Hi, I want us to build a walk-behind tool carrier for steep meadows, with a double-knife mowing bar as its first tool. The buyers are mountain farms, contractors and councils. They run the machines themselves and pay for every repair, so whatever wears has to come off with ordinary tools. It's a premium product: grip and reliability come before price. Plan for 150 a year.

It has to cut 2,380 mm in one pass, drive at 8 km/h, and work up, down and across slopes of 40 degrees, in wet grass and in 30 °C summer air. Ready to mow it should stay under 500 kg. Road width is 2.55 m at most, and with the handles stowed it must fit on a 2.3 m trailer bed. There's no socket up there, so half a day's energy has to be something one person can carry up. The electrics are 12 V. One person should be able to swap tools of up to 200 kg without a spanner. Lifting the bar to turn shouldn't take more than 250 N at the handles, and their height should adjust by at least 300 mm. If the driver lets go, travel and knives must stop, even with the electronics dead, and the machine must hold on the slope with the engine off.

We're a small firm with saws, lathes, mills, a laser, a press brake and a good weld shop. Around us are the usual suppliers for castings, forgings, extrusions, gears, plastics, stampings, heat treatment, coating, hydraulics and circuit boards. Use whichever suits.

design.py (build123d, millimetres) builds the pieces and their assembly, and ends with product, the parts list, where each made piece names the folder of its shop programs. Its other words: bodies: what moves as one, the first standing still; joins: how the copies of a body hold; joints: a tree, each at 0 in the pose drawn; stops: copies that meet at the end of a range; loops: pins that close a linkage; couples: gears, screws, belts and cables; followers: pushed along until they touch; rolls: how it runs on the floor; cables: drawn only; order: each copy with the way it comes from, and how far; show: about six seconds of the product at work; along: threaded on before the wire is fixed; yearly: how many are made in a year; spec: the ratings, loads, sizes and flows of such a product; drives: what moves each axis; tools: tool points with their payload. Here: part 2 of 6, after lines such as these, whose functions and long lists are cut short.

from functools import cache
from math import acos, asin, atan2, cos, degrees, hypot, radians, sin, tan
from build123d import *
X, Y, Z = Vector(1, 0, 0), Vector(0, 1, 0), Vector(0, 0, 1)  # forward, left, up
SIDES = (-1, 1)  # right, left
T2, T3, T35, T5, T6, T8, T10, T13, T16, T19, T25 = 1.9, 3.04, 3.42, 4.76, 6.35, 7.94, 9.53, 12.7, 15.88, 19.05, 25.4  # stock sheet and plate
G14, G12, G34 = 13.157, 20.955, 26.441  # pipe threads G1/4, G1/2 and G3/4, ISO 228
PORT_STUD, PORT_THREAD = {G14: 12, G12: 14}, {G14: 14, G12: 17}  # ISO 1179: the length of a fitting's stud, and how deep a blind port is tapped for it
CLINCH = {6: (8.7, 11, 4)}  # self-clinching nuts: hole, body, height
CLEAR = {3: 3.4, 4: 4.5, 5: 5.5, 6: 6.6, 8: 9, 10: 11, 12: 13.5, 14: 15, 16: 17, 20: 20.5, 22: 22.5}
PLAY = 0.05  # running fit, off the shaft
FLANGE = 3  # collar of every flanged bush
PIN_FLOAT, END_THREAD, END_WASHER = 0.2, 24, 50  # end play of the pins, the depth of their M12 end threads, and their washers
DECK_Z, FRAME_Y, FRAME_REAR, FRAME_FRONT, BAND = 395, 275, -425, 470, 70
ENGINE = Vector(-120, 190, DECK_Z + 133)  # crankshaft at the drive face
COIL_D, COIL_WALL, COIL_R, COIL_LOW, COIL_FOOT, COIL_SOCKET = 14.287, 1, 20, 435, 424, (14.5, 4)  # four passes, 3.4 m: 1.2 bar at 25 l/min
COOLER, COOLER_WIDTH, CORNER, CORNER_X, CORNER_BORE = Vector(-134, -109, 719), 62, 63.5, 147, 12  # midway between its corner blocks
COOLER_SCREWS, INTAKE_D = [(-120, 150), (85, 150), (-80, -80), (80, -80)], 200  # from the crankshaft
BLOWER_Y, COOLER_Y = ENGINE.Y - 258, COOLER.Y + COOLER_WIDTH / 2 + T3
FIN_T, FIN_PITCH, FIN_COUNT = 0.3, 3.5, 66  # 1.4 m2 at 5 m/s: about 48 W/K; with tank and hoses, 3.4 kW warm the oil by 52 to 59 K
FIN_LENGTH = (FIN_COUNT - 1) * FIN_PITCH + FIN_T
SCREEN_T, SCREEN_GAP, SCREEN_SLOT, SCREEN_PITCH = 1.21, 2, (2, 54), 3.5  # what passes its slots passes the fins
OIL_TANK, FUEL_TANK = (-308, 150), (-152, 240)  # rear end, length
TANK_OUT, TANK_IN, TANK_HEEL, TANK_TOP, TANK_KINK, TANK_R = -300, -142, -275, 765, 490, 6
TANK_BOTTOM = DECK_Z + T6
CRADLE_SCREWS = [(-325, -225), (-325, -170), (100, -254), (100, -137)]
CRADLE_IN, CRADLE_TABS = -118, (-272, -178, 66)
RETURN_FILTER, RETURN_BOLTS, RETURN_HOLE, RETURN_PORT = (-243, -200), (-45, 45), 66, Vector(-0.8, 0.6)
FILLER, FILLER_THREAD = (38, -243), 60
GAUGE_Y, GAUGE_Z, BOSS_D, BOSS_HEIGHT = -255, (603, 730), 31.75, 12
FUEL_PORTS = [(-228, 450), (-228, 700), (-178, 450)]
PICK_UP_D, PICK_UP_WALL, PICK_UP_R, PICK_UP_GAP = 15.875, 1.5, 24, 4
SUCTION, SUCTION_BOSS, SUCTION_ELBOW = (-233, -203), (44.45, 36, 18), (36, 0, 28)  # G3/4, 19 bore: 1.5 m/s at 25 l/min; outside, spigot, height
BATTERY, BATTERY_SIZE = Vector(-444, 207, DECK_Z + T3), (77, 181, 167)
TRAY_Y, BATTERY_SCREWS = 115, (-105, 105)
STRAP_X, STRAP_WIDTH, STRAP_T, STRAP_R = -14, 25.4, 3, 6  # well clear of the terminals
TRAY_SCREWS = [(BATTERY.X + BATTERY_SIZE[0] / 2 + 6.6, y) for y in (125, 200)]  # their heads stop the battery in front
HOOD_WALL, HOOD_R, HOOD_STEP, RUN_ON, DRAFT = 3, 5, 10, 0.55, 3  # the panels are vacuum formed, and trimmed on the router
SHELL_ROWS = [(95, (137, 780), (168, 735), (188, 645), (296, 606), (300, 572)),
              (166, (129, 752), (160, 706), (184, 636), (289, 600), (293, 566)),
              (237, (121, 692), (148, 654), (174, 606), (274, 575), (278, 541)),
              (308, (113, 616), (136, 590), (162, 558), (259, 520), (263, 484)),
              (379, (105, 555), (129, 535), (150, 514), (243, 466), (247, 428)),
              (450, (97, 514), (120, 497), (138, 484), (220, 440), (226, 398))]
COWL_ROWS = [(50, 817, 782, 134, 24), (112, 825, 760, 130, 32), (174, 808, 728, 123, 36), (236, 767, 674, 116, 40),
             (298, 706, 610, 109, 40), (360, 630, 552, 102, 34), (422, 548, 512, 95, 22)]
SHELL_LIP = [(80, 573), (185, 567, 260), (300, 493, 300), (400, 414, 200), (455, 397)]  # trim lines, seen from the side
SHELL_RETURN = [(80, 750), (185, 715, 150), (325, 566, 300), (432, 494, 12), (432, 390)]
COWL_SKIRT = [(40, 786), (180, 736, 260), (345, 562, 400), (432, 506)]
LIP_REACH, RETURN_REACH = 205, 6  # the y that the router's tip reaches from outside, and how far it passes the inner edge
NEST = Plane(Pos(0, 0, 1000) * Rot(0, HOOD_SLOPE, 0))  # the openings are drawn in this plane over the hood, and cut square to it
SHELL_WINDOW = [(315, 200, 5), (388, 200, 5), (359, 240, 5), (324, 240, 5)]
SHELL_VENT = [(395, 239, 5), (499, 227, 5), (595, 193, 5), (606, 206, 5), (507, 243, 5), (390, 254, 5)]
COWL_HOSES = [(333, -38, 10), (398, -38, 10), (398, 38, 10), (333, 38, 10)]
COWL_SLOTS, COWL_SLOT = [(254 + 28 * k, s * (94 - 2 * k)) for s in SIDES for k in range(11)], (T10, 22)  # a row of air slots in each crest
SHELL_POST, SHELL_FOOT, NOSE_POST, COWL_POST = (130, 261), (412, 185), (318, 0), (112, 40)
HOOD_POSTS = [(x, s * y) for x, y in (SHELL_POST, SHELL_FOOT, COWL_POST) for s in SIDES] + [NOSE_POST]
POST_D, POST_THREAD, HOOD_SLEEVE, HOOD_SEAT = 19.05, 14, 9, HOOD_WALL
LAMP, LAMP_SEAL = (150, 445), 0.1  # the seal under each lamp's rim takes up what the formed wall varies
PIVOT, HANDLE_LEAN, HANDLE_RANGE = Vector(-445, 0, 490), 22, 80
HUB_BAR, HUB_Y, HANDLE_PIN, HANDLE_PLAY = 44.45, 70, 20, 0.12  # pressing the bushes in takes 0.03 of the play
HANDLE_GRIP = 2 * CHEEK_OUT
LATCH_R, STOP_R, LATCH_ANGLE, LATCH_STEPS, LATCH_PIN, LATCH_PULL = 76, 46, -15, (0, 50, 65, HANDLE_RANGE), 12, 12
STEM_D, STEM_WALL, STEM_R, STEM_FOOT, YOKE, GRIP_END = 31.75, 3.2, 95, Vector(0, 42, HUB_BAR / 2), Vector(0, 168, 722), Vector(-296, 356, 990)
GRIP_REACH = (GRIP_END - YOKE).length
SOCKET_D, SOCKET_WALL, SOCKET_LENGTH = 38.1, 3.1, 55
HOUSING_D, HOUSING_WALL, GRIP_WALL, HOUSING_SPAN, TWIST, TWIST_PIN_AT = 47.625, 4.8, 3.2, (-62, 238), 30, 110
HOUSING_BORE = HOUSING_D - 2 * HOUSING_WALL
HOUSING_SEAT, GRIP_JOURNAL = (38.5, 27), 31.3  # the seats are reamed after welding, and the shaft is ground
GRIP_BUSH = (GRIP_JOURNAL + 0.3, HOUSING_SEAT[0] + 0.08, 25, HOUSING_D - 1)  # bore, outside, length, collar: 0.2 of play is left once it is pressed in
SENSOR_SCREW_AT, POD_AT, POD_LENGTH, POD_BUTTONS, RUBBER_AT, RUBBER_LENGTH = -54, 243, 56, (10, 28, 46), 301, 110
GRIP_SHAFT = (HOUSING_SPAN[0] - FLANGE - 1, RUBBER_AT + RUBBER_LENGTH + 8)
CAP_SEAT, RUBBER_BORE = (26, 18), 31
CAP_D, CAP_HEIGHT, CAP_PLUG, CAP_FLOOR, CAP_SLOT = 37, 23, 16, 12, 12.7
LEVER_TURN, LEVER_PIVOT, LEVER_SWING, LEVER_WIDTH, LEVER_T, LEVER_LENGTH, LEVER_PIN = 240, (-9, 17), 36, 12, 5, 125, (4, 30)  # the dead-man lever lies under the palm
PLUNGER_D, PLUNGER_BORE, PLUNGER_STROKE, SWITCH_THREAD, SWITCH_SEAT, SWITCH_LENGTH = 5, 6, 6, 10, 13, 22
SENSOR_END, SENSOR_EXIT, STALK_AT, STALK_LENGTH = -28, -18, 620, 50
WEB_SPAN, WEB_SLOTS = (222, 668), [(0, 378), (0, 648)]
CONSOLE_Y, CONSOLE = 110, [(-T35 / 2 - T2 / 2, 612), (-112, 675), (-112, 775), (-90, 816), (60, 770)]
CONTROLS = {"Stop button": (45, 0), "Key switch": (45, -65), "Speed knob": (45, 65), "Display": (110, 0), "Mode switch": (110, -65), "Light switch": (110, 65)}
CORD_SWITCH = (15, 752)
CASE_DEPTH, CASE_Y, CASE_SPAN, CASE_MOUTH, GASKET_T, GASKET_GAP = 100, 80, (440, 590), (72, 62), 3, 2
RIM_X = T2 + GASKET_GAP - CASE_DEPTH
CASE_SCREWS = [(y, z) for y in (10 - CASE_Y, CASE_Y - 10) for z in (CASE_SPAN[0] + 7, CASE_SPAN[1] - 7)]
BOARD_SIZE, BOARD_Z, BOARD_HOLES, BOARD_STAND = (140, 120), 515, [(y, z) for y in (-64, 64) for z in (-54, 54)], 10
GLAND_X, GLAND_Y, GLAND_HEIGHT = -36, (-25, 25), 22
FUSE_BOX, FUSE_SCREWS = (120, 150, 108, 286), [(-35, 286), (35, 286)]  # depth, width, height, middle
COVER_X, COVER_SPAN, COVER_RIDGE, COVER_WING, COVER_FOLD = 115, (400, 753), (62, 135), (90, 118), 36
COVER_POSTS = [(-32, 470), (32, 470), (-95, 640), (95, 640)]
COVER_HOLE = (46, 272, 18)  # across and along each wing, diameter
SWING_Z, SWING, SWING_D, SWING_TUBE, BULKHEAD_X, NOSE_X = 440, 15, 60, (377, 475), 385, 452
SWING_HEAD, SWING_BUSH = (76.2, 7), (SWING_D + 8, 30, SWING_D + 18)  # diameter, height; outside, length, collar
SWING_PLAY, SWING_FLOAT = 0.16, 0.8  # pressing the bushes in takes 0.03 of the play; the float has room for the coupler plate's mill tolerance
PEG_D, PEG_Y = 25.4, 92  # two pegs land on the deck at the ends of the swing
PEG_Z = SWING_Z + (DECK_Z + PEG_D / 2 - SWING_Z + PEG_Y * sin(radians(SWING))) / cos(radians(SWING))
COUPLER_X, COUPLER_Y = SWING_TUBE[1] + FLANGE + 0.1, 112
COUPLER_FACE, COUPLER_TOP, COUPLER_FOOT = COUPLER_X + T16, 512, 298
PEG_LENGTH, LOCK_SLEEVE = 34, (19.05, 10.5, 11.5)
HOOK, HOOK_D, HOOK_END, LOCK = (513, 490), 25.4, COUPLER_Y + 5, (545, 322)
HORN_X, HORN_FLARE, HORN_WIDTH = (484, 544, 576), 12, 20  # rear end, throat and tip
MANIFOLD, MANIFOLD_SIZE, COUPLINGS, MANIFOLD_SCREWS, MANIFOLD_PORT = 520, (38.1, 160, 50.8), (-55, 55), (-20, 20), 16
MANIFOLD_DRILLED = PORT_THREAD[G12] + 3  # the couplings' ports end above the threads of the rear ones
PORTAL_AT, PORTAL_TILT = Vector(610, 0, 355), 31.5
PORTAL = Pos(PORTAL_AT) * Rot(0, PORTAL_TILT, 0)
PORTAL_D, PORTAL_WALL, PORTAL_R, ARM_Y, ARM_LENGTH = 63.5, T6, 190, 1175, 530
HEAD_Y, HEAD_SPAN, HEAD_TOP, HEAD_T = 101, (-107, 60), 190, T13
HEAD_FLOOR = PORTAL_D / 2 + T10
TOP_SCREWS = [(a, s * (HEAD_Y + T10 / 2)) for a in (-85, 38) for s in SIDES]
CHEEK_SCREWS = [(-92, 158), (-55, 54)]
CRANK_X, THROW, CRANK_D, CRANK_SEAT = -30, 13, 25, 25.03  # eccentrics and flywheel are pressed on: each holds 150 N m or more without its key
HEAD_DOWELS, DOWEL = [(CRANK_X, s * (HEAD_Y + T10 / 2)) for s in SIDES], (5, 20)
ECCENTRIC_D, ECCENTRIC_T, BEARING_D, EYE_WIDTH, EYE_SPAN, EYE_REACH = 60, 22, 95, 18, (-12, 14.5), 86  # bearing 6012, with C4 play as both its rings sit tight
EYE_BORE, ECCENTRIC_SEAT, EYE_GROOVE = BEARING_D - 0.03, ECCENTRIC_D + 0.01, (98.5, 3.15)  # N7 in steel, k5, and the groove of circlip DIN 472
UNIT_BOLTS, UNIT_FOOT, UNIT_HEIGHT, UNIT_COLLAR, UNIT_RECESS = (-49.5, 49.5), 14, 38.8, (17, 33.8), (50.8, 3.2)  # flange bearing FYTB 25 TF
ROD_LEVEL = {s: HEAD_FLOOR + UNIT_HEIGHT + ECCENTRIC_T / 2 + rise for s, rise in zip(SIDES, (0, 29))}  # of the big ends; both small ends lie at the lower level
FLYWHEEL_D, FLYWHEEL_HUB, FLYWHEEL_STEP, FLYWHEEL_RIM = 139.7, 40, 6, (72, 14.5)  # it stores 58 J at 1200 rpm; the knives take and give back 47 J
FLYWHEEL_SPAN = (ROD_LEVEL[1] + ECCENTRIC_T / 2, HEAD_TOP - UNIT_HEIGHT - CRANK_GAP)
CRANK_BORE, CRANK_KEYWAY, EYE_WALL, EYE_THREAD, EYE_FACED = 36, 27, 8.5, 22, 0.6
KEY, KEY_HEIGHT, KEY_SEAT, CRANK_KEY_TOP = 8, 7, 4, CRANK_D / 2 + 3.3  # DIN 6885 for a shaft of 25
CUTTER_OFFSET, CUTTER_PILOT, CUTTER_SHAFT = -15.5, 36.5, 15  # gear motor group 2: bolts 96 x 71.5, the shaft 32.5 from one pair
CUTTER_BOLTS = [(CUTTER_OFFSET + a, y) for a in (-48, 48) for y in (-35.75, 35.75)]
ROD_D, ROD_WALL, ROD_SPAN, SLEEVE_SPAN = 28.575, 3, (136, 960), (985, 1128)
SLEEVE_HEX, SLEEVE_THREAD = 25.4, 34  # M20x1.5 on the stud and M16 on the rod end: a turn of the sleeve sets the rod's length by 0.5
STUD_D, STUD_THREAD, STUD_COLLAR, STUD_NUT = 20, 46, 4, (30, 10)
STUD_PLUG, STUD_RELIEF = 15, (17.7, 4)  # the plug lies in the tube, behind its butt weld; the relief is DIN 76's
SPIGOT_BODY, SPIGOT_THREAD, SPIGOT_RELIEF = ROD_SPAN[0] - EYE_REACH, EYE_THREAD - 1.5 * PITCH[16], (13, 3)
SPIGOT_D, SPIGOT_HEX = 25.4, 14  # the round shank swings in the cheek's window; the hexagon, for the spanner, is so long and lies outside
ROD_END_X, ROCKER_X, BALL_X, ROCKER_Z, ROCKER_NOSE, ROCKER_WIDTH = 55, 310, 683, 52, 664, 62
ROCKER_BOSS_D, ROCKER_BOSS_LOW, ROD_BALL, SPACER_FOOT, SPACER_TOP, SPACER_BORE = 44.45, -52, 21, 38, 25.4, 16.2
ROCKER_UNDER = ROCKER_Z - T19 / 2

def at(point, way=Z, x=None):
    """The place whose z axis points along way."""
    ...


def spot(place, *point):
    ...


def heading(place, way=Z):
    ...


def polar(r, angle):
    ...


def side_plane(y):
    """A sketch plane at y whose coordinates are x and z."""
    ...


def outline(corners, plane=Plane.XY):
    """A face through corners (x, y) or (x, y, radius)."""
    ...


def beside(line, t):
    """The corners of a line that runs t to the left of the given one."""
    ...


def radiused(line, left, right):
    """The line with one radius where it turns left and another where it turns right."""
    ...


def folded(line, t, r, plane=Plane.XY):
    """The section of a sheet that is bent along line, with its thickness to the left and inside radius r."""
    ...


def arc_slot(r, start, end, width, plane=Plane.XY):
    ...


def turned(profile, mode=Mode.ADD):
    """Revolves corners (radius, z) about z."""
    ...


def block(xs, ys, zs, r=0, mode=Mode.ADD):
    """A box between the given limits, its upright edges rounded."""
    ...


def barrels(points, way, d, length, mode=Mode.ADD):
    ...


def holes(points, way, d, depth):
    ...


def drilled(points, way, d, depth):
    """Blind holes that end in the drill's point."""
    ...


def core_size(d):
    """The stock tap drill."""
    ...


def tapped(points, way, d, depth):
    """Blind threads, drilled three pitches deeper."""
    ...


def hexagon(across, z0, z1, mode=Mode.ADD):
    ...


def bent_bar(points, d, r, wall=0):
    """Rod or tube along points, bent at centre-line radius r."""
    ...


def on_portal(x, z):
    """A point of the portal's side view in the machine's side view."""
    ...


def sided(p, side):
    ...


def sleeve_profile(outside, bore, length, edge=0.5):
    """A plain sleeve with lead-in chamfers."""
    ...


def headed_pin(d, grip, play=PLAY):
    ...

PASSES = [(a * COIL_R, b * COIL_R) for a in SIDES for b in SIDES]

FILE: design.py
def make_cooler_fin():
    """A pack of plates; their collars sit on the tubes, and their flanges close both sides."""
    h = COOLER_WIDTH / 2
    with BuildPart() as p:
        with BuildSketch():
            with Locations(*[(0, s * (h - FIN_T / 2)) for s in SIDES]):
                Rectangle(COOLER_WIDTH, FIN_T)
            with Locations(*PASSES):
                Circle(COIL_D / 2 + FIN_T)
        extrude(amount=FIN_LENGTH)
        with Locations(*[(0, 0, k * FIN_PITCH + FIN_T / 2) for k in range(FIN_COUNT)]):
            Box(COOLER_WIDTH, COOLER_WIDTH, FIN_T)
        holes(PASSES, Z, COIL_D, FIN_LENGTH)
    return p.part


def make_cooler_wall():
    """Brazed to the fin packs and corners, and screwed to the engine's blower housing."""
    rear, front, top = COOLER.X - CORNER_X - CORNER / 2, COOLER.X + CORNER_X + CORNER / 2, COOLER.Z + CORNER / 2
    with BuildPart() as p:
        extrude(outline([(rear, DECK_Z + 2, 3), (front, DECK_Z + 2, 3), (front, top, 3), (rear, top, 3)], side_plane(COOLER_Y)), T3, -Y)
        holes([(ENGINE.X, COOLER_Y, ENGINE.Z)], -Y, INTAKE_D + 6, T3)
        holes([(ENGINE.X + x, COOLER_Y, ENGINE.Z + z) for x, z in COOLER_SCREWS], -Y, CLEAR[6], T3)
    return p.part


def make_chaff_screen():
    """Each half lifts off after one thumb screw, which is its origin. It is slotted over the fins, where a hand can brush it."""
    side, h, foot = -CORNER / 2 - SCREEN_GAP, COOLER_WIDTH / 2, TANK_BOTTOM + 1 - COOLER.Z - CORNER / 2
    fields = [(Pos((CORNER / 2 + CORNER_X) / 2 - 1, 0, 0), CORNER_X - CORNER / 2 - 2), (at((side, 0, -CORNER - FIN_LENGTH / 2), X, Z), FIN_LENGTH)]
    with BuildPart() as p:
        extrude(folded([(side, foot), (side, 0), (CORNER_X - 0.5, 0)], SCREEN_T, 1.5, side_plane(-h)), COOLER_WIDTH, Y)
        for s in SIDES:  # the hoses pass under its corners
            block((side - 5, 0), sorted((s * (COIL_R - 10), s * h)), (foot, foot + 21), mode=Mode.SUBTRACT)
        holes([(0, 0)], Z, CLEAR[6], SCREEN_T)
        for place, length in fields:
            with Locations(place):
                with GridLocations(SCREEN_PITCH, 0, int(length / SCREEN_PITCH), 1):
                    Box(*SCREEN_SLOT, 4 * SCREEN_T, mode=Mode.SUBTRACT)
    return p.part


# Tanks and battery

def tank_line(inner):
    return [(inner, TANK_TOP), (TANK_OUT, TANK_TOP), (TANK_OUT, TANK_KINK), (TANK_HEEL, TANK_BOTTOM), (inner, TANK_BOTTOM)]


def tank_shell(tank, mouth, d):
    """Top and outer side, down to the seam at the kink."""
    with BuildPart() as p:
        extrude(folded(tank_line(TANK_IN - T3)[:3], T3, TANK_R, Plane.YZ.offset(tank[0] + T3)), tank[1] - 2 * T3, X)
        holes([(*mouth, TANK_TOP)], -Z, d, T3)
    return p.part


def tank_floor(tank, outlets=()):
    """Its inner edge meets the shell's, which leaves a vee for the weld."""
    kink, heel, inner = (Vector(c) for c in tank_line(TANK_IN - T3)[2:])
    down = (heel - kink).normalized()
    with BuildPart() as p:
        extrude(folded([tuple(c)[:2] for c in (kink - down * (T3 * down.X / down.Y), heel, inner)], T3, TANK_R, Plane.YZ.offset(tank[0] + T3)), tank[1] - 2 * T3, X)
        for outlet in outlets:
            holes([(*outlet, TANK_BOTTOM)], Z, SUCTION_BOSS[1] + 0.3, T3)
    return p.part


def make_oil_tank_floor():
    return tank_floor(OIL_TANK, [SUCTION])


def make_fuel_tank_floor():
    return tank_floor(FUEL_TANK)


def make_oil_tank_shell():
    return tank_shell(OIL_TANK, RETURN_FILTER, RETURN_HOLE)


def make_fuel_tank_shell():
    return tank_shell(FUEL_TANK, FILLER, 54.3)


def tank_back(tank):
    with BuildPart() as p:
        block((tank[0] + T3, sum(tank) - T3), (TANK_IN - T3, TANK_IN), (TANK_BOTTOM, TANK_TOP))
    return p.part


def make_oil_tank_back():
    return tank_back(OIL_TANK)


def make_fuel_tank_back():
    return tank_back(FUEL_TANK)


def tank_end(ports):
    with BuildPart() as p:
        extrude(outline(radiused(tank_line(TANK_IN), TANK_R + T3, 0), Plane.YZ), T3, X)
        if ports:
            holes([(0, y, z) for y, z in ports], X, 25.3, T3)
    return p.part


def make_tank_wall():
    return tank_end([])


def make_oil_tank_end():
    return tank_end([(GAUGE_Y, z) for z in GAUGE_Z])


def make_fuel_tank_end():
    return tank_end(FUEL_PORTS)


def boss_profile(thread, outside=BOSS_D, spigot=25, height=BOSS_HEIGHT):
    r, b, s = outside / 2 - 0.1, thread / 2, spigot / 2
    return [(b, -T3), (s - 0.5, -T3), (s, 0.5 - T3), (s, 0), (r, 0), (r, height - 0.5), (r - 0.5, height), (b, height)]


def tank_boss(*sizes):
    with BuildPart() as p:
        turned(boss_profile(*sizes))
    return p.part


def make_gauge_boss():
    return tank_boss(12)


def make_port_boss():
    return tank_boss(G14)


def pick_up_path():
    """From the feed's boss to just over the middle of the floor."""
    (y, z), front, x, middle = FUEL_PORTS[2], sum(FUEL_TANK) - T3, FUEL_TANK[0] + FUEL_TANK[1] / 2, (TANK_HEEL + TANK_IN) / 2
    return [(front, y, z), (front - 35, y, z), (x, middle, z), (x, middle, TANK_BOTTOM + T3 + PICK_UP_GAP)]


def make_pick_up():
    """It draws all but a litre at 45 degrees, whichever way the machine leans."""
    with BuildPart() as p:
        bent_bar(pick_up_path(), PICK_UP_D, PICK_UP_R, PICK_UP_WALL)
    return p.part


def make_suction_boss():
    return tank_boss(G34, *SUCTION_BOSS)


def make_filter_ring():
    with BuildPart() as p:
        with BuildSketch():
            Circle(RETURN_HOLE / 2 + 10)
            SlotCenterToCenter(2 * RETURN_BOLTS[1], 26)
            Circle(RETURN_HOLE / 2, mode=Mode.SUBTRACT)
        extrude(amount=T10)
        holes([(x, 0) for x in RETURN_BOLTS], Z, 8, T10)
    return p.part


def neck_profile():
    r = FILLER_THREAD / 2
    return [(24, -T3), (27, -T3), (27, 0), (34, 0), (34, 6), (r - 1.5, 6), (r - 1.5, 11), (r, 11), (r, 26.5), (r - 1.5, 28), (24, 28)]


def make_filler_neck():
    with BuildPart() as p:
        turned(neck_profile())
    return p.part


def make_tank_cradle():
    with BuildPart() as p:
        block((CRADLE_SCREWS[0][0] - 13, CRADLE_SCREWS[-1][0] + 11), (TANK_HEEL + 8, CRADLE_IN), (0, T6), 12)
        for x in CRADLE_TABS:
            block((x - 16, x + 16), (TANK_HEEL, TANK_HEEL + 20), (0, T6), 4)
        holes(CRADLE_SCREWS, Z, CLEAR[8], T6)
        for rear, length in (OIL_TANK, FUEL_TANK):
            block((rear + 25, rear + length - 25), (TANK_HEEL + 35, TANK_IN - 25), (0, T6), 15, Mode.SUBTRACT)
    return p.part


def make_battery_tray():
    rear = -BATTERY_SIZE[0] / 2 - T3 - 0.1
    with BuildPart() as p:
        extrude(folded([(rear, 24), (rear, -T3), (70, -T3)], T3, 3, side_plane(-TRAY_Y)), 2 * TRAY_Y, Y)
        holes([(STRAP_X, y, 0) for y in BATTERY_SCREWS], -Z, CLINCH[6][0], T3)
        holes([(x - BATTERY.X, y - BATTERY.Y, 0) for x, y in TRAY_SCREWS], -Z, CLEAR[8], T3)
    return p.part


def strap_path():
    """The middle of the flat bar, over the battery from foot to foot."""
    side, foot = BATTERY_SIZE[1] / 2 + STRAP_T / 2 + 0.1, STRAP_T / 2
    half = [(TRAY_Y, foot), (side, foot), (side, BATTERY_SIZE[2] + foot)]
    return half + [(-y, z) for y, z in reversed(half)]


def make_battery_strap():
    with BuildPart() as p:
        line = beside(strap_path(), -STRAP_T / 2)
        extrude(folded(line, STRAP_T, STRAP_R - STRAP_T / 2, Plane.YZ.offset(-STRAP_WIDTH / 2)), STRAP_WIDTH, X)
        holes([(0, y) for y in BATTERY_SCREWS], Z, CLEAR[6], STRAP_T)
    return p.part


# Hood

def skin_line(rows, k, depth):
    """The corners of row k on the face that lies so deep under the outside, measured square to the skin."""
    (x0, before), (_, line), (x1, after) = rows[max(k - 1, 0)], rows[k], rows[min(k + 1, len(rows) - 1)]
    points, inward = [Vector(*p) for p in line], []
    for i, (a, b) in enumerate(zip(points, points[1:])):
        n = (b - a).normalized().cross(Z)
        slope = sum((Vector(*after[j]) - Vector(*before[j])).dot(n) for j in (i, i + 1)) / 2 / (x1 - x0)
        inward.append((n, depth * hypot(1, slope)))
    mitres = [(Z.cross(n0) * d1 - Z.cross(n1) * d0) / n0.cross(n1).Z for (n0, d0), (n1, d1) in zip(inward, inward[1:])]
    return [tuple(p + m)[:2] for p, m in zip(points, [inward[0][0] * inward[0][1], *mitres, inward[-1][0] * inward[-1][1]])]


def skin(rows, depth, floor):
    """All that lies under that face, which runs on past both lips down to the floor of the forming tool."""
    foot = lambda before, end: (end[0] + (end[0] - before[0]) * (end[1] - floor) / (before[1] - end[1]), floor)
    lines = [[foot(line[1], line[0]), *line[1:-1], foot(line[-2], line[-1])] for line in (skin_line(rows, k, depth) for k in range(len(rows)))]
    loft([outline(radiused(line, HOOD_R + depth, HOOD_R + HOOD_WALL - depth), Plane.YZ.offset(x)) for (x, _), line in zip(rows, lines)])


def beyond(rows, end):
    """One more row past that end, for the tool to run on where the panel is trimmed."""
    (x, line), (x1, line1) = rows[end], rows[1 if end == 0 else -2]
    return x + (x - x1) * RUN_ON, [(y + (y - y1) * RUN_ON, z + (z - z1) * RUN_ON) for (y, z), (y1, z1) in zip(line, line1)]


SHELL_SPAN, SHELL_LOW = (SHELL_ROWS[0][0], SHELL_ROWS[-1][0] - 0.5), SHELL_ROWS[-1][-1][1]
COWL_SPAN, COWL_LOW = (COWL_ROWS[0][0], COWL_ROWS[-1][0]), COWL_ROWS[-1][2] - 45


def nose_point(z, depth=0):
    return SHELL_SPAN[1] - depth / cos(radians(DRAFT)) - (z - SHELL_LOW + HOOD_STEP) * tan(radians(DRAFT)), z


def lamp_place(side):
    x, z = nose_point(LAMP[1])
    return Pos(x, side * LAMP[0], z) * Rot(0, 90 - DRAFT, 0)

@cache
def shell_form(depth):
    """Its inner edge turns down beside the cowl, and its nose is closed."""
    rows, floor = [(x, [(line[0][0] - 2, line[0][1] - 30), *line]) for x, *line in SHELL_ROWS], SHELL_LOW - HOOD_STEP
    rear, lean = SHELL_SPAN[0] - HOOD_STEP, 420 * tan(radians(DRAFT))
    with BuildPart() as p:
        skin([beyond(rows, 0), *rows], depth, floor)
        extrude(outline([(rear - lean, floor), nose_point(floor, depth), nose_point(floor + 420, depth), (rear, floor + 420)], Plane.XZ), 450, Y, mode=Mode.INTERSECT)
        nose = p.faces().filter_by(GeomType.PLANE).sort_by(Axis.X)[-1]
        fillet([edge for edge in nose.edges() if edge.center().Z > floor + 1], HOOD_R + HOOD_WALL - depth - 1.5)
    return p.part


@cache
def cowl_form(depth):
    halves = [(x, [(half - 62, crest - channel), (half - 44, crest), (half - 8, crest - 6), (half, skirt)]) for x, crest, skirt, half, channel in COWL_ROWS]
    rows, lean = [(x, [(-y, z) for y, z in line[::-1]] + line) for x, line in halves], 400 * tan(radians(DRAFT))
    rear, front = COWL_SPAN[0] - HOOD_STEP, COWL_SPAN[1] + HOOD_STEP
    with BuildPart() as p:
        skin([beyond(rows, 0), *rows, beyond(rows, -1)], depth, COWL_LOW - HOOD_STEP)
        extrude(outline([(rear - lean, COWL_LOW), (front + lean, COWL_LOW), (front, COWL_LOW + 400), (rear, COWL_LOW + 400)], Plane.XZ), 450, Y, both=True, mode=Mode.INTERSECT)
    return p.part


def trimmed(line, far, reach):
    """Takes off all that lies under a line of the side view, from y = far to where the cutter's tip reaches at the line's two ends."""
    rear, front = line[0][0], line[-1][0]
    with BuildPart(mode=Mode.PRIVATE) as waste:
        extrude(outline([(rear, 300), *line, (front, 300)], side_plane(-400)), 800, Y)
        extrude(outline([(rear - 1, far), (front + 1, far), (front + 1, reach[1]), (rear - 1, reach[0])]), 900, Z, mode=Mode.INTERSECT)
    add(waste.part, mode=Mode.SUBTRACT)


def meets(form, point, way):
    """Where a ray from outside first meets the form, and the normal there."""
    return min(form.find_intersection_points(Axis(point, way)), key=lambda hit: (hit[0] - Vector(point)).dot(way))


@cache
def hood_seat(x, y):
    """On the slanted top of a post, which touches the panel's inside; z is square to the panel."""
    inside = (shell_form if abs(y) > COWL_POST[1] else cowl_form)(HOOD_WALL)
    point, normal = meets(inside, (x, abs(y), 1000), -Z)
    downhill = Vector(normal.X, normal.Y).normalized()
    rim = [Vector(point.X, point.Y, 1000) + downhill.rotate(Axis.Z, 30 * k) * (POST_D / 2) for k in range(12)]
    sag = min(0, *((meets(inside, p, -Z)[0] - point).dot(normal) for p in rim))
    side = -1 if y < 0 else 1
    return at(sided(point + Z * (sag / normal.Z), side), sided(normal, side), sided(Z.cross(normal), side))


def screw_seat(x, y):
    """Where the head of a hood screw bears."""
    seat = hood_seat(x, abs(y))
    outside = (shell_form if abs(y) > COWL_POST[1] else cowl_form)(0)
    top = max((meets(outside, spot(seat, *polar(r, 45 * k), 15), -heading(seat))[0] - seat.position).dot(heading(seat)) for r in (4.5, 5.3) for k in range(8))
    return hood_seat(x, y) * Pos(0, 0, top)


def screw_holes(posts):
    with Locations(*[hood_seat(*c) for c in posts]):
        Cylinder(HOOD_SLEEVE / 2, 4 * HOOD_WALL, mode=Mode.SUBTRACT)


@cache
def make_left_shell():
    with BuildPart() as p:
        add(shell_form(0))
        add(shell_form(HOOD_WALL), mode=Mode.SUBTRACT)
        block((SHELL_SPAN[0], 500), (0, 400), (SHELL_LOW, 900), mode=Mode.INTERSECT)
        trimmed(SHELL_LIP, 400, (LIP_REACH, LIP_REACH))
        trimmed(SHELL_RETURN, 0, [SHELL_ROWS[k][1][0] + RETURN_REACH for k in (0, -1)])
        for opening in (SHELL_WINDOW, SHELL_VENT):
            extrude(outline(opening, NEST), 300, -NEST.z_dir, mode=Mode.SUBTRACT)
        screw_holes([SHELL_POST, SHELL_FOOT])
        with Locations(lamp_place(1)):
            Cylinder(CLEAR[22] / 2, 4 * HOOD_WALL, mode=Mode.SUBTRACT)
    return p.part


def make_right_shell():
    with BuildPart() as p:
        add(mirror(make_left_shell(), Plane.XZ, mode=Mode.PRIVATE))
    return p.part


def make_cowl():
    with BuildPart() as p:
        add(cowl_form(0))
        add(cowl_form(HOOD_WALL), mode=Mode.SUBTRACT)
        block(COWL_SPAN, (-200, 200), (0, 900), mode=Mode.INTERSECT)
        trimmed(COWL_SKIRT, 200, (-200, -200))
        with BuildSketch(NEST):
            with Locations(*COWL_SLOTS):
                SlotOverall(*COWL_SLOT[::-1], rotation=90)
        extrude(amount=-300, mode=Mode.SUBTRACT)
        extrude(outline(COWL_HOSES, NEST), 300, -NEST.z_dir, mode=Mode.SUBTRACT)
        screw_holes(HOOD_POSTS[4:])
    return p.part


def post_top(x, y):
    """Length along its axis, the mitre of its top, and the depth of the thread there, which runs out through the side of the steepest."""
    mitre = heading(hood_seat(x, y)).get_angle(Z)
    return hood_seat(x, y).position.Z - DECK_Z, mitre, 12 if mitre < 45 else 20


def post_place(x, y):
    """Its top falls toward its own x."""
    normal = heading(hood_seat(x, y))
    return at((x, y, DECK_Z), Z, (normal.X, normal.Y, 0))


def post(x, y):
    """Mitred to lie under its panel, and tapped square to that face."""
    length, mitre, depth = post_top(x, y)
    top = Plane(Pos(0, 0, length) * Rot(0, mitre, 0))
    with BuildPart() as p:
        barrels([(0, 0, 0)], Z, POST_D, length + POST_D)
        split(bisect_by=top, keep=Keep.BOTTOM)
        tapped([top.origin], -top.z_dir, 6, depth)
        tapped([(0, 0, 0)], Z, 8, POST_THREAD)
    return p.part


def make_short_post():
    return post(*SHELL_POST)


def make_front_post():
    return post(*SHELL_FOOT)


def make_long_post():
    return post(*COWL_POST)


def make_nose_post():
    return post(*NOSE_POST)


# Handlebar

def make_handle_hub():
    h = HUB_BAR / 2
    with BuildPart() as p:
        block((-h, h), (-HUB_Y, HUB_Y), (-h, h))
        holes([(0, -HUB_Y, 0)], Y, HANDLE_PIN + 4, 2 * HUB_Y)
    return p.part


def make_handle_pin():
    return headed_pin(HANDLE_PIN, HANDLE_GRIP, HANDLE_PLAY)


def latch_holes():
    return [polar(LATCH_R, LATCH_ANGLE - step) for step in LATCH_STEPS]


def make_quadrant():
    h, rim, last = HUB_BAR / 2, LATCH_R + 16, LATCH_ANGLE - HANDLE_RANGE - 13
    with BuildPart() as p:
        with BuildSketch(Plane.XZ) as plate:
            with BuildLine():
                Polyline(polar(rim, 2), (h, 12), (h, -h), (-h, -h), polar(rim, last))
                ThreePointArc(polar(rim, 2), polar(rim, last / 2), polar(rim, last))
            make_face()
            fillet(plate.vertices().sort_by_distance((0, 0, 0))[-2:], 14)
            with Locations(*latch_holes()):
                Circle(LATCH_PIN / 2 + 0.15, mode=Mode.SUBTRACT)
        extrude(amount=T8, dir=Y)
        extrude(arc_slot(STOP_R, LATCH_ANGLE - HANDLE_RANGE, LATCH_ANGLE, 16.2, Plane.XZ), T8, Y, mode=Mode.SUBTRACT)
    return p.part


def grip_place(side):
    """On the handlebar: z runs along the grip from the yoke, x faces the driver's thumb."""
    way = sided(GRIP_END - YOKE, side).normalized()
    return at(sided(YOKE, side), way, way.cross(Z).normalized() * -side)


def stem_place(side):
    """On the handlebar: z runs up the stem from its foot."""
    return at(sided(STEM_FOOT, side), sided(YOKE - STEM_FOOT, side), X)


STEM_SPLAY = degrees(atan2(YOKE.Y - STEM_FOOT.Y, YOKE.Z - STEM_FOOT.Z))
STEM_LENGTH = (YOKE - STEM_FOOT).length
POD_MIDDLE, POD_FACE, POD_WIRE, POD_SEAT = POD_AT + POD_LENGTH / 2, 42, 22, 20.5


def make_right_stem():
    """Mitred to the hub and coped to the grip housing."""
    to_stem = stem_place(-1).inverse()
    housing = to_stem * grip_place(-1)
    with BuildPart() as p:
        barrels([(0, 0, -10)], Z, STEM_D, STEM_LENGTH + 10)
        holes([(0, 0, -10)], Z, STEM_D - 2 * STEM_WALL, STEM_LENGTH + 10)
        split(bisect_by=Plane(to_stem * Pos(0, 0, STEM_FOOT.Z)), keep=Keep.TOP)
        holes([spot(housing, 0, 0, -100)], heading(housing), HOUSING_D, 200)
    return p.part


def left_stem_path():
    return [spot(stem_place(1), 0, 0, 3), YOKE, spot(grip_place(1), 0, 0, GRIP_REACH - 32)]


def make_left_stem():
    """Stem and grip tube in one."""
    grip = grip_place(1)
    with BuildPart() as p:
        bent_bar(left_stem_path(), STEM_D, STEM_R, STEM_WALL)
        holes([spot(grip, 0, 0, POD_MIDDLE)], heading(grip, -X), 3, STEM_D / 2 + 1)
        holes([spot(stem_place(1), 0, 0, STALK_AT)], heading(stem_place(1), Y), 8, STEM_D / 2 + 1)
    return p.part


def make_stem_socket():
    """Mitred to the hub and welded all round; the left stem stands in it, and is welded to its rim."""
    with BuildPart() as p:
        barrels([(0, 0, -10)], Z, SOCKET_D, SOCKET_LENGTH + 10)
        holes([(0, 0, -10)], Z, SOCKET_D - 2 * SOCKET_WALL, SOCKET_LENGTH + 10)
        split(bisect_by=Plane(stem_place(1).inverse() * Pos(0, 0, STEM_FOOT.Z)), keep=Keep.TOP)
    return p.part


def twist_slot_floor():
    """How far off the axis the stop slot ends, so that the pin meets it at full twist."""
    r = HOUSING_BORE / 2
    return r * cos(radians(TWIST) + asin(3.05 / r))


def make_grip_housing():
    low, high = HOUSING_SPAN
    with BuildPart() as p:
        barrels([(0, 0, low)], Z, HOUSING_D, high - low)
        holes([(0, 0, low)], Z, HOUSING_BORE, high - low)
        holes([(0, 0, low)], Z, *HOUSING_SEAT)
        holes([(0, 0, high)], -Z, *HOUSING_SEAT)
        block((-HOUSING_D, -twist_slot_floor()), (-HOUSING_D, HOUSING_D), (TWIST_PIN_AT - T6 / 2, TWIST_PIN_AT + T6 / 2), mode=Mode.SUBTRACT)
        holes([(0, 0, SENSOR_SCREW_AT)], -X, 4, HOUSING_D)
    return p.part


def bush_profile(bore, outside, length, collar, mouth=(0.5, 0.5)):
    """A flanged bush; the collar bears on z = 0 and the body points to -z."""
    b, r = bore / 2, outside / 2
    return [(b + 0.3, -length), (r - 0.5, -length), (r, 1 - length), (r, 0), (collar / 2, 0), (collar / 2, FLANGE), (b + mouth[0], FLANGE), (b, FLANGE - mouth[1]), (b, 0.3 - length)]


def bush(*sizes):
    with BuildPart() as p:
        turned(bush_profile(*sizes))
    return p.part


def make_grip_bush():
    return bush(*GRIP_BUSH)


def make_grip_shaft():
    low, high = GRIP_SHAFT
    with BuildPart() as p:
        barrels([(0, 0, low)], Z, GRIP_JOURNAL, POD_AT - low)
        barrels([(0, 0, POD_AT)], Z, STEM_D, high - POD_AT)
        holes([(0, 0, low)], Z, STEM_D - 2 * GRIP_WALL, high - low)
        holes([(0, 0, high)], -Z, *CAP_SEAT)
        holes([(0, 0, low)], Z, *CAP_SEAT)
        holes([(-STEM_D, 0, TWIST_PIN_AT)], X, 6, 2 * STEM_D)
        holes([(0, 0, POD_MIDDLE)], -X, 3, STEM_D)
        holes([(0, 0, POD_MIDDLE)], X, 8, STEM_D)
    return p.part


def make_switch_pod():
    """Three controls under the thumb; the wires leave through the tube or the lower end."""
    with BuildPart() as p:
        extrude(outline([(-24, -24, 20), (POD_FACE, -20, 6), (POD_FACE, 20, 6), (-24, 24, 20)]), POD_LENGTH, Z)
        chamfer(p.edges().filter_by(Plane.XY), 2)
        holes([(0, 0, 0)], Z, STEM_D + 0.3, POD_LENGTH)
        block((0, 30), (-9, 9), (6, POD_LENGTH - 6), mode=Mode.SUBTRACT)
        holes([(POD_FACE, 0, z) for z in POD_BUTTONS], -X, 11, 14)
        holes([(POD_WIRE, 0, 0)], Z, 5, 6)
        holes([(0, 0, POD_LENGTH / 2)], -X, CLEAR[3], 30)
        holes([(-POD_SEAT, 0, POD_LENGTH / 2)], -X, 6.5, 10)
    return p.part


def cap_profile():
    plug, r = (CAP_SEAT[0] + 0.06) / 2, CAP_D / 2
    return [(0, -CAP_PLUG), (plug - 1, -CAP_PLUG), (plug, 1 - CAP_PLUG), (plug, 0), (r, 0), (r, CAP_HEIGHT - 3), (r - 3, CAP_HEIGHT), (0, CAP_HEIGHT)]


def make_grip_cap():
    """The dead-man lever rocks in its slot, over the plunger of the switch that is screwed in from below."""
    with BuildPart() as p:
        turned(cap_profile())
        block((-CAP_D, CAP_D), (-CAP_SLOT / 2, CAP_SLOT / 2), (CAP_FLOOR, CAP_HEIGHT), mode=Mode.SUBTRACT)
        holes([(LEVER_PIVOT[0], -CAP_D, LEVER_PIVOT[1])], Y, LEVER_PIN[0], 2 * CAP_D)
        tapped([(0, 0, -CAP_PLUG)], Z, 12, SWITCH_SEAT)
        holes([(0, 0, -CAP_PLUG)], Z, PLUNGER_BORE, CAP_PLUG + CAP_FLOOR)
    return p.part


LEVER_HUB = LEVER_PIVOT[1] - CAP_FLOOR
PLUNGER_TIP = LEVER_PIVOT[1] - (LEVER_HUB + PLUNGER_D / 2) / cos(radians(LEVER_SWING)) - LEVER_PIVOT[0] * tan(radians(LEVER_SWING))  # the centre of its round end


def make_dead_man_lever():
    """Its pivot is the origin. Released, its tail lies on the floor of the slot; pressed, its arm lies there and along the grip."""
    def raised(x, z, r):
        return (*tuple(Vector(x, z).rotate(Axis.Z, LEVER_SWING))[:2], r)

    h, knee = LEVER_HUB, CAP_D / 2 + 2 - LEVER_PIVOT[0]
    arm = [raised(knee, -h, 1.5), raised(knee - 0.5, -LEVER_LENGTH, 2), raised(knee + LEVER_T - 0.5, -LEVER_LENGTH, 2), raised(knee + LEVER_T, 1, 8)]
    tail = [(-10, 6, 10), (-18, -12, 20), (-32, -34, 1.5), (-28, -37, 1.5), (-14, -15, 20), (-11.5, -h, 1)]
    with BuildPart() as p:
        extrude(outline([(h * tan(radians(LEVER_SWING / 2)), -h, 8), *arm, *tail], side_plane(-LEVER_WIDTH / 2)), LEVER_WIDTH, Y)
        holes([(0, -LEVER_WIDTH, 0)], Y, LEVER_PIN[0] + 0.2, 2 * LEVER_WIDTH)
    return p.part


def make_web():
    """The plate between the stems."""
    edge = lambda z: STEM_FOOT.Y + (z - STEM_FOOT.Z) * tan(radians(STEM_SPLAY)) - STEM_D / 2 / cos(radians(STEM_SPLAY))
    low, high = WEB_SPAN
    face = lambda points: [(-T35 / 2, y, z) for y, z in points]
    with BuildPart() as p:
        extrude(outline([(-edge(low), low), (edge(low), low), (edge(high), high), (-edge(high), high)], Plane.YZ.offset(-T35 / 2)), T35, X)
        holes(face(FUSE_SCREWS), X, CLEAR[6], T35)
        holes(face([(y, BOARD_Z + z) for y, z in BOARD_HOLES]), X, 4.2, T35)
        with BuildSketch(Plane.YZ.offset(-T35 / 2)):
            with Locations(*WEB_SLOTS):
                SlotOverall(70, 22)
        extrude(amount=T35, mode=Mode.SUBTRACT)
    return p.part


def panel_place(along, y):
    """On the console's top face, along it from the rear edge."""
    (x0, z0), (x1, z1) = CONSOLE[-2:]
    down = Vector(x1 - x0, 0, z1 - z0).normalized()
    return at(Vector(x0, y, z0) + down * along, down.cross(Y), down)


def cord_place():
    return at((CONSOLE[1][0], *CORD_SWITCH), -X, Z)


def make_console():
    with BuildPart() as p:
        extrude(folded(CONSOLE[::-1], T2, 3, side_plane(-CONSOLE_Y)), 2 * CONSOLE_Y, Y)
        with Locations(cord_place(), *[panel_place(*c) for c in CONTROLS.values()]):
            Cylinder(CLEAR[22] / 2, 4 * T2, mode=Mode.SUBTRACT)
        (x0, z0), (x1, z1) = CONSOLE[:2]
        with BuildSketch(Plane((GLAND_X, 0, z0 + (z1 - z0) * (GLAND_X - x0) / (x1 - x0)), x_dir=Y, z_dir=(z1 - z0, 0, x0 - x1))):  # way of the looms
            SlotOverall(90, 32)
        extrude(amount=2 * T2, both=True, mode=Mode.SUBTRACT)
    return p.part


def make_console_side():
    with BuildPart() as p:
        extrude(outline([*radiused(CONSOLE, 0, 3 + T2), (CONSOLE[-1][0], 740, 10), (CONSOLE[0][0], WEB_SPAN[1] + 4)], Plane.XZ), T2, Y)
    return p.part


def make_controller_case():
    """One of two like halves of the wall, which are seal welded to each other, the web and the rim."""
    low, depth = CASE_SPAN[0] - BOARD_Z, -T35 / 2 - RIM_X - T5
    with BuildPart() as p:
        extrude(folded([(-CASE_Y, 0), (-CASE_Y, low), (CASE_Y, low), (CASE_Y, 0)], T2, 2, Plane.YZ.offset(-T35 / 2)), depth, -X)
        holes([(GLAND_X, y, low) for y in GLAND_Y], Z, CLEAR[20], T2)
    return p.part


def case_plate(t, screw_hole, mouth):
    """Rim, gasket and lid share their outline; it lies on z = 0 with y along the stems."""
    with BuildPart() as p:
        block((-CASE_Y, CASE_Y), [z - BOARD_Z for z in CASE_SPAN], (0, t), 2 + T2)
        holes([(y, z - BOARD_Z) for y, z in CASE_SCREWS], Z, screw_hole, t)
        if mouth:
            block(*[(-half, half) for half in CASE_MOUTH], (0, t), 2, Mode.SUBTRACT)
    return p.part


def make_case_rim():
    return case_plate(T5, 4, True)


def make_case_gasket():  # the lid squeezes it by a third
    return case_plate(GASKET_T, CLEAR[4], True)


def make_case_lid():
    return case_plate(T2, CLEAR[4], False)


def make_board():
    w, h = BOARD_SIZE
    with BuildPart() as p:
        block((-w / 2, w / 2), (-h / 2, h / 2), (0, 1.6))
        holes(BOARD_HOLES, Z, 3.2, 1.6)
    return p.part


def make_cover():
    """A ridge and two wings, folded along lines that spread toward the grips."""
    (low, high), (narrow, wide) = COVER_SPAN, COVER_RIDGE
    with BuildPart() as p:
        extrude(outline([(-narrow, low), (narrow, low), (wide, high), (-wide, high)], Plane.YZ.offset(COVER_X)), T2, X)
        fold = Vector(0, wide - narrow, high - low)
        across = Plane((COVER_X, narrow, low), x_dir=fold.cross(X), z_dir=-fold)
        r, turn = 3, radians(COVER_FOLD)
        root = across.from_local_coords((r * sin(turn), r * (cos(turn) - 1)))
        wing = Plane(root, x_dir=across.x_dir * cos(turn) - X * sin(turn), z_dir=across.x_dir * sin(turn) + X * cos(turn))
        with BuildPart(mode=Mode.PRIVATE) as left:
            revolve(outline([(0, 0), (fold.length, 0), (fold.length, T2), (0, T2)], Plane(across.origin, x_dir=fold, z_dir=fold.cross(X))),
                    Axis(across.origin - X * r, fold), COVER_FOLD)
            extrude(outline([(0, 0), (COVER_WING[0], 45, 12), (COVER_WING[1], fold.length + 18, 12), (0, fold.length)], wing), T2, wing.z_dir)
            holes([wing.from_local_coords(COVER_HOLE[:2])], wing.z_dir, COVER_HOLE[2], T2)
        add([left.part, mirror(left.part, Plane.XZ, mode=Mode.PRIVATE)])
        holes([(COVER_X, y, z) for y, z in COVER_POSTS], X, CLEAR[6], T2)
    return p.part


def make_cover_post():
    with BuildPart() as p:
        barrels([(0, 0, 0)], Z, T13, COVER_X - T35 / 2)
        tapped([(0, 0, COVER_X - T35 / 2)], -Z, 6, 12)
    return p.part


# Coupler

def swing_shaft_profile():
    """It passes through the coupler plate at full size, and its head is fillet welded to the plate's front."""
    r, length, head, top = (SWING_D - SWING_PLAY) / 2, COUPLER_X - SWING_TUBE[0] + FLANGE + SWING_FLOAT, SWING_HEAD[0] / 2, T16 + SWING_HEAD[1]
    return [(0, -length), (r - 1, -length), (r, 1 - length), (r, T16), (head, T16), (head, top - 1), (head - 1, top), (0, top)]


def make_swing_shaft():
    with BuildPart() as p:
        turned(swing_shaft_profile())
        tapped([(0, 0, swing_shaft_profile()[0][1])], Z, 12, END_THREAD)
    return p.part


def make_coupler_plate():
    top, w = MANIFOLD + MANIFOLD_SIZE[2], COUPLER_Y
    with BuildPart() as p:
        extrude(outline([(-w, 405), (-45, 392, 20), (45, 392, 20), (w, 405), (w, 470), (88, 470, 8), (88, top, 8), (-88, top, 8), (-88, 470, 8), (-w, 470)], Plane.YZ), T16, X)
        holes([(0, 0, SWING_Z)], X, SWING_D + 0.3, T16)
        holes([(0, s * PEG_Y, PEG_Z) for s in SIDES], X, PEG_D + 0.3, T16)
        holes([(0, y, MANIFOLD + MANIFOLD_PORT) for y in COUPLINGS], X, 32, T16)
        holes([(0, y, MANIFOLD + MANIFOLD_SIZE[2] / 2) for y in MANIFOLD_SCREWS], X, 8, T16)
    return p.part


def make_coupler_cheek():
    """The portal's tube lies back in its saddle, and then the lock holes are in line."""
    (x, _, z), r, rear = PORTAL_AT, PORTAL_D / 2, COUPLER_X - 4
    with BuildPart() as p:
        extrude(outline([(rear, 400, 6), (rear, 460, 12), (rear - 14, 474, 12), (rear - 14, COUPLER_TOP, 12), (534, COUPLER_TOP, 4), (534, 455, 30), (x - r - 0.3, z + 22, 14),
                         (x - r - 0.3, z), (x - 26, z - 10), (x - 26, COUPLER_FOOT, 8), (LOCK[0] - 20, COUPLER_FOOT, 18)], Plane.XZ), T10, Y)
        holes([PORTAL_AT], Y, PORTAL_D + 0.2, T10)
        holes([(LOCK[0], 0, LOCK[1])], Y, 20, T10)
        holes([(HOOK[0], 0, HOOK[1])], Y, HOOK_D + 0.3, T10)
        holes([(rear + 4, 0, HOOK[1] + 2)], Y, 16, T10)
    return p.part


def make_guide_horn():
    """On top of each cheek: it steers the tool's hook in from 13 mm aside."""
    rear, throat, tip = HORN_X
    with BuildPart() as p:
        extrude(outline([(rear, 0, 2), (throat, 0, 40), (tip, HORN_FLARE, 3), (tip, HORN_WIDTH + 2, 4), (throat, HORN_WIDTH, 40), (rear, HORN_WIDTH - 6, 6)]), T10, Z)
    return p.part


def make_stop_peg():
    with BuildPart() as p:
        barrels([(0, 0, 0)], Z, PEG_D, PEG_LENGTH)
    return p.part


def lock_profile():
    """Its tapered nose draws the holes in line."""
    plain = sleeve_profile(*LOCK_SLEEVE)
    return [plain[0], (LOCK_SLEEVE[0] / 2 - 2, 0), (LOCK_SLEEVE[0] / 2, 4), *plain[3:]]


def make_lock_sleeve():
    """Clamped on the tool's cheek by the lock screw, it stands in the coupler's cheek as a bolt."""
    return round_part(lock_profile())


def make_hook_bar():
    """It ends halfway through each cheek, and is plug welded from outside."""
    with BuildPart() as p:
        barrels([(0, 0, -HOOK_END)], Z, HOOK_D, 2 * HOOK_END)
    return p.part


def make_coupling_block():
    depth, width, height = MANIFOLD_SIZE
    with BuildPart() as p:
        block((0, depth), (-width / 2, width / 2), (0, height))
        tapped([(0, y, MANIFOLD_PORT) for y in COUPLINGS], X, G12, PORT_THREAD[G12])
        holes([(depth / 2, y, height) for y in COUPLINGS], -Z, G12, PORT_THREAD[G12])
        drilled([(depth / 2, y, height) for y in COUPLINGS], -Z, core_size(G12), MANIFOLD_DRILLED)
        drilled([(depth / 2, y, height) for y in COUPLINGS], -Z, 12, height - MANIFOLD_PORT)
        holes([(0, y, height / 2) for y in MANIFOLD_SCREWS], X, CLEAR[8], depth)
    return p.part


# Portal and knife drive

def portal_path():
    return [(ARM_LENGTH, -ARM_Y, 0), (0, -ARM_Y, 0), (0, ARM_Y, 0), (ARM_LENGTH, ARM_Y, 0)]


def make_portal():
    with BuildPart() as p:
        bent_bar(portal_path(), PORTAL_D, PORTAL_R, PORTAL_WALL)
        holes([(ROCKER_X, s * ARM_Y, -PORTAL_D) for s in SIDES], Z, ROCKER_BOSS_D, 2 * PORTAL_D)
    return p.part


def make_head_cheek():
    """Side wall of the head, seat on the portal tube and hook of the tool; its fillet on the tube lies inside, clear of the coupler's saddle."""
    (rear, front), r, hook = HEAD_SPAN, PORTAL_D / 2, HOOK_D / 2 + 0.15
    x, z = HOOK
    with BuildPart() as p:
        extrude(outline([(*on_portal(rear, HEAD_TOP), 2), (*on_portal(front, HEAD_TOP), 2), (*on_portal(front, r), 2), (*on_portal(-r, r), r), (*on_portal(-r, -r), r),
                         (*on_portal(8, -r), 2), (*on_portal(8, -62), 10), (x + hook, COUPLER_FOOT, 15), (x + hook, z + HOOK_D / 2, hook), (x - hook, z + HOOK_D / 2, hook),
                         (x - hook, z - 10, 3), (x - 29, z - 10, 3), (x - 29, z + 30, 20), (*on_portal(rear, 115), 15)], Plane.XZ), T10, Y)
        extrude(outline([(*on_portal(CRANK_X + a, n), 14) for a, n in ((-32, 72), (38, 72), (38, 140), (-32, 140))], Plane.XZ), T10, Y, mode=Mode.SUBTRACT)
        holes([(LOCK[0], 0, LOCK[1])], Y, 10, T10)
        holes([spot(PORTAL, a, 0, n) for a, n in CHEEK_SCREWS], Y, 8, T10)
        tapped([spot(PORTAL, a, T10 / 2, HEAD_TOP) for a, y in TOP_SCREWS if y > 0], -heading(PORTAL), 6, 15)
        drilled([spot(PORTAL, CRANK_X, T10 / 2, HEAD_TOP)], -heading(PORTAL), DOWEL[0], DOWEL[1] / 2 + 1)
    return p.part


def make_head_floor():
    with BuildPart() as p:
        block(HEAD_SPAN, (-HEAD_Y, HEAD_Y), (0, T10))
        holes([(CRANK_X, 0)], Z, CUTTER_PILOT, T10)
        holes([(CRANK_X, y) for y in UNIT_BOLTS], Z, 10, T10)
    return p.part


def make_head_wall():
    with BuildPart() as p:
        block((0, T35), (-HEAD_Y, HEAD_Y), (HEAD_FLOOR, HEAD_TOP - 1))
        holes([(0, 0, HEAD_FLOOR + UNIT_COLLAR[1]), (0, 0, HEAD_TOP - UNIT_COLLAR[1])], X, 10, T35)  # for the key of the collar screws
    return p.part

def make_head_plate():
    with BuildPart() as p:
        block(HEAD_SPAN, (-HEAD_Y - T10 - 6, HEAD_Y + T10 + 6), (0, HEAD_T), 8)
        holes([(CRANK_X, 0)], Z, CUTTER_PILOT, HEAD_T)
        holes(HEAD_DOWELS, Z, DOWEL[0], HEAD_T)
        holes(TOP_SCREWS, Z, CLEAR[6], HEAD_T)
        holes([(CRANK_X, y) for y in UNIT_BOLTS], Z, 10, HEAD_T)
        holes([(CRANK_X + a, y) for a, y in CUTTER_BOLTS], Z, 8, HEAD_T)
    return p.part


def centring_profile():
    bore, spigot, collar, top = CRANK_D / 2 + 2, (CUTTER_PILOT - PLAY) / 2, (UNIT_RECESS[0] - PLAY) / 2, UNIT_RECESS[1] - 0.7
    return [(bore, -6), (spigot - 0.5, -6), (spigot, -5.5), (spigot, 0), (collar, 0), (collar, top - 0.5), (collar - 0.5, top), (bore, top)]


def make_centring_ring():
    """Stands in the head's bore and in a bearing's recess; the upper one shares its bore with the motor's pilot."""
    return round_part(centring_profile())


CRANK_COLLAR = (ROD_LEVEL[-1] + ECCENTRIC_T / 2, ROD_LEVEL[1] - ECCENTRIC_T / 2)
CRANK_SEATS = (ROD_LEVEL[-1] - ECCENTRIC_T / 2 + 0.5, FLYWHEEL_SPAN[1])
CRANK_KEYS = [(ROD_LEVEL[-1], 20), (CRANK_COLLAR[1] + 20, 36)]  # middle and length; the long one serves the upper eccentric and the flywheel


def crank_profile(stock=0):
    r, seat, low, high = CRANK_D / 2 - 0.01 + stock, CRANK_SEAT / 2 + stock, HEAD_FLOOR + 3, HEAD_TOP - 1
    return [(0, low), (r - 1, low), (r, low + 1), (r, CRANK_SEATS[0]), (seat, CRANK_SEATS[0] + 1), (seat, CRANK_COLLAR[0]), (15.5, CRANK_COLLAR[0]), (15.5, CRANK_COLLAR[1]),
            (seat, CRANK_COLLAR[1]), (seat, CRANK_SEATS[1] - 1), (r, CRANK_SEATS[1]), (r, high - 1), (r - 1, high), (0, high)]


def make_crankshaft():
    """Bored and keyed for the motor, with ground seats for the eccentrics and the flywheel."""
    top = crank_profile()[-1][1]
    with BuildPart() as p:
        turned(crank_profile())
        holes([(0, 0, top)], -Z, CUTTER_SHAFT, CRANK_BORE)
        drilled([(0, 0, top)], -Z, CUTTER_SHAFT - 0.5, CRANK_BORE + 3)
        block((0, CUTTER_SHAFT / 2 + 2), (-2, 2), (top - CRANK_KEYWAY, top), mode=Mode.SUBTRACT)
        with BuildSketch(side_plane(CRANK_D / 2 - KEY_SEAT)):
            for z, length in CRANK_KEYS:
                with Locations((0, z)):
                    SlotOverall(length, KEY, rotation=90)
        extrude(amount=KEY_HEIGHT, dir=Y, mode=Mode.SUBTRACT)
    return p.part


def make_eccentric():
    """Its keyway lies square to the throw, so the one turned over gives the opposite throw."""
    with BuildPart() as p:
        with Locations((0, -THROW, 0)):
            Cylinder(ECCENTRIC_SEAT / 2, ECCENTRIC_T)
        holes([(0, 0, -ECCENTRIC_T / 2)], Z, CRANK_D, ECCENTRIC_T)
        block((0, CRANK_KEY_TOP), (-KEY / 2, KEY / 2), (-ECCENTRIC_T / 2, ECCENTRIC_T / 2), mode=Mode.SUBTRACT)
    return p.part


FLYWHEEL_KEYHOLE = HEAD_TOP - UNIT_COLLAR[1] - FLYWHEEL_SPAN[0]


def flywheel_profile():
    b, hub, r, web, rim = CRANK_D / 2, FLYWHEEL_HUB / 2, FLYWHEEL_D / 2 - 0.35, FLYWHEEL_SPAN[1] - FLYWHEEL_SPAN[0], FLYWHEEL_RIM[0] / 2
    top = web + FLYWHEEL_RIM[1]
    return [(b + 0.5, 0), (hub, 0), (hub, FLYWHEEL_STEP), (r - 0.5, FLYWHEEL_STEP), (r, FLYWHEEL_STEP + 0.5), (r, top - 0.5), (r - 0.5, top), (rim + 0.5, top), (rim, top - 0.5),
            (rim, web), (b, web), (b, 0.5)]


def make_flywheel():
    """Its rim stands round the upper bearing, with a hole for the key of the collar screw and one opposite for balance."""
    with BuildPart() as p:
        turned(flywheel_profile())
        block((0, CRANK_KEY_TOP), (-KEY / 2, KEY / 2), (0, FLYWHEEL_SPAN[1] - FLYWHEEL_SPAN[0]), mode=Mode.SUBTRACT)
        holes([(0, -FLYWHEEL_D / 2, FLYWHEEL_KEYHOLE)], Y, 8, FLYWHEEL_D)
    return p.part


def rod_line(side):
    """The centres of a push rod's big end and small end, on the portal."""
    return Vector(CRANK_X - side * THROW, 0, ROD_LEVEL[side]), Vector(ROD_END_X, side * ARM_Y, ROD_LEVEL[-1])


ROD_LENGTH = {s: (rod_line(s)[1] - rod_line(s)[0]).length for s in SIDES}
ROD_CANT = {s: degrees(asin((ROD_LEVEL[s] - ROD_LEVEL[-1]) / ROD_LENGTH[s])) for s in SIDES}  # the left rod runs downhill, so that it too acts close over its rocker
EYE_FACE = {-1: EYE_REACH, 1: EYE_REACH - EYE_FACED}


def eye_mouth(side):
    return Rot(0, ROD_CANT[side], 0) * at((EYE_FACE[side], 0, 0), X, Y)


def eye_blank():
    """The bearing lies between a lip and a circlip."""
    low, high = EYE_SPAN
    with BuildPart() as p:
        with BuildSketch(Plane.XY.offset(low)) as eye:
            Circle(BEARING_D / 2 + EYE_WALL)
            with Locations((EYE_REACH / 2, 0)):
                Rectangle(EYE_REACH, 30)
            fillet(eye.vertices().group_by(Axis.X)[-2], 16)
        extrude(amount=high - low)
        holes([(0, 0, -EYE_WIDTH / 2)], Z, EYE_BORE, high - low)
        holes([(0, 0, low)], Z, EYE_BORE - 6, high - low)
        holes([(0, 0, EYE_WIDTH / 2)], Z, *EYE_GROOVE)
    return p.part


def rod_eye(side):
    mouth = eye_mouth(side)
    with BuildPart() as p:
        add(eye_blank())
        holes([mouth.position], heading(mouth), 60, 5)
        tapped([mouth.position], -heading(mouth), 16, EYE_THREAD)
    return p.part


def make_rod_eye():
    return rod_eye(-1)


def make_canted_eye():
    return rod_eye(1)


def make_push_rod():
    with BuildPart() as p:
        barrels([(0, 0, 0)], Z, ROD_D, ROD_SPAN[1] - ROD_SPAN[0])
        holes([(0, 0, 0)], Z, ROD_D - 2 * ROD_WALL, ROD_SPAN[1] - ROD_SPAN[0])
    return p.part


def weld_plug():
    """The plug and the collar that a push rod's tube is welded to; the tube ends at z = 0."""
    plug, collar = ROD_D / 2 - ROD_WALL - 0.1, ROD_D / 2 - 0.2
    return [(0, -STUD_PLUG), (plug - 1, -STUD_PLUG), (plug, 1 - STUD_PLUG), (plug, 0), (collar, 0), (collar, STUD_COLLAR)]


def threaded_tip(shoulder, d, length, relief):
    neck, start, end = relief[0] / 2, shoulder + relief[1], shoulder + length
    return [(neck, shoulder), (neck, start), (d / 2, start), (d / 2, end - 1.5), (d / 2 - 1.5, end), (0, end)]


def rod_stud_profile():
    return weld_plug() + threaded_tip(STUD_COLLAR, STUD_D, STUD_THREAD, STUD_RELIEF)


def make_rod_stud():
    with BuildPart() as p:
        turned(rod_stud_profile())
    return p.part


def rod_spigot_profile():
    corner, shank, top = ROD_D / 2 + 3, SPIGOT_D / 2, STUD_COLLAR + SPIGOT_HEX
    body = [(corner, STUD_COLLAR + 1.5), (corner, top - 1), (shank, top + 1.5), (shank, SPIGOT_BODY)]
    return weld_plug() + body + threaded_tip(SPIGOT_BODY, 16, SPIGOT_THREAD, SPIGOT_RELIEF)


def make_rod_spigot():
    """Its shoulder is drawn against the eye with 80 N m and thread locker, and carries the rod's bending."""
    profile = rod_spigot_profile()
    with BuildPart() as p:
        turned(profile)
        hexagon(ROD_D, profile[0][1], profile[-1][1], Mode.INTERSECT)
    return p.part


def make_rod_sleeve():
    length = SLEEVE_SPAN[1] - SLEEVE_SPAN[0]
    with BuildPart() as p:
        hexagon(SLEEVE_HEX, 0, length)
        tapped([(0, 0, 0)], Z, STUD_D, SLEEVE_THREAD)
        tapped([(0, 0, length)], -Z, 16, SLEEVE_THREAD)
    return p.part


def spacer_profile():
    """A hardened cone: its wide foot takes the rod's moment, and its top carries the whole face of the ball."""
    b, foot, top = SPACER_BORE / 2, SPACER_FOOT / 2, ROD_LEVEL[-1] - ROD_BALL / 2 - ROCKER_UNDER - T19
    return [(b + 0.3, 0), (foot, 0), (foot, 3), (SPACER_TOP / 2, top), (b + 0.3, top), (b, top - 0.3), (b, 0.3)]


def make_low_spacer():
    return round_part(spacer_profile())
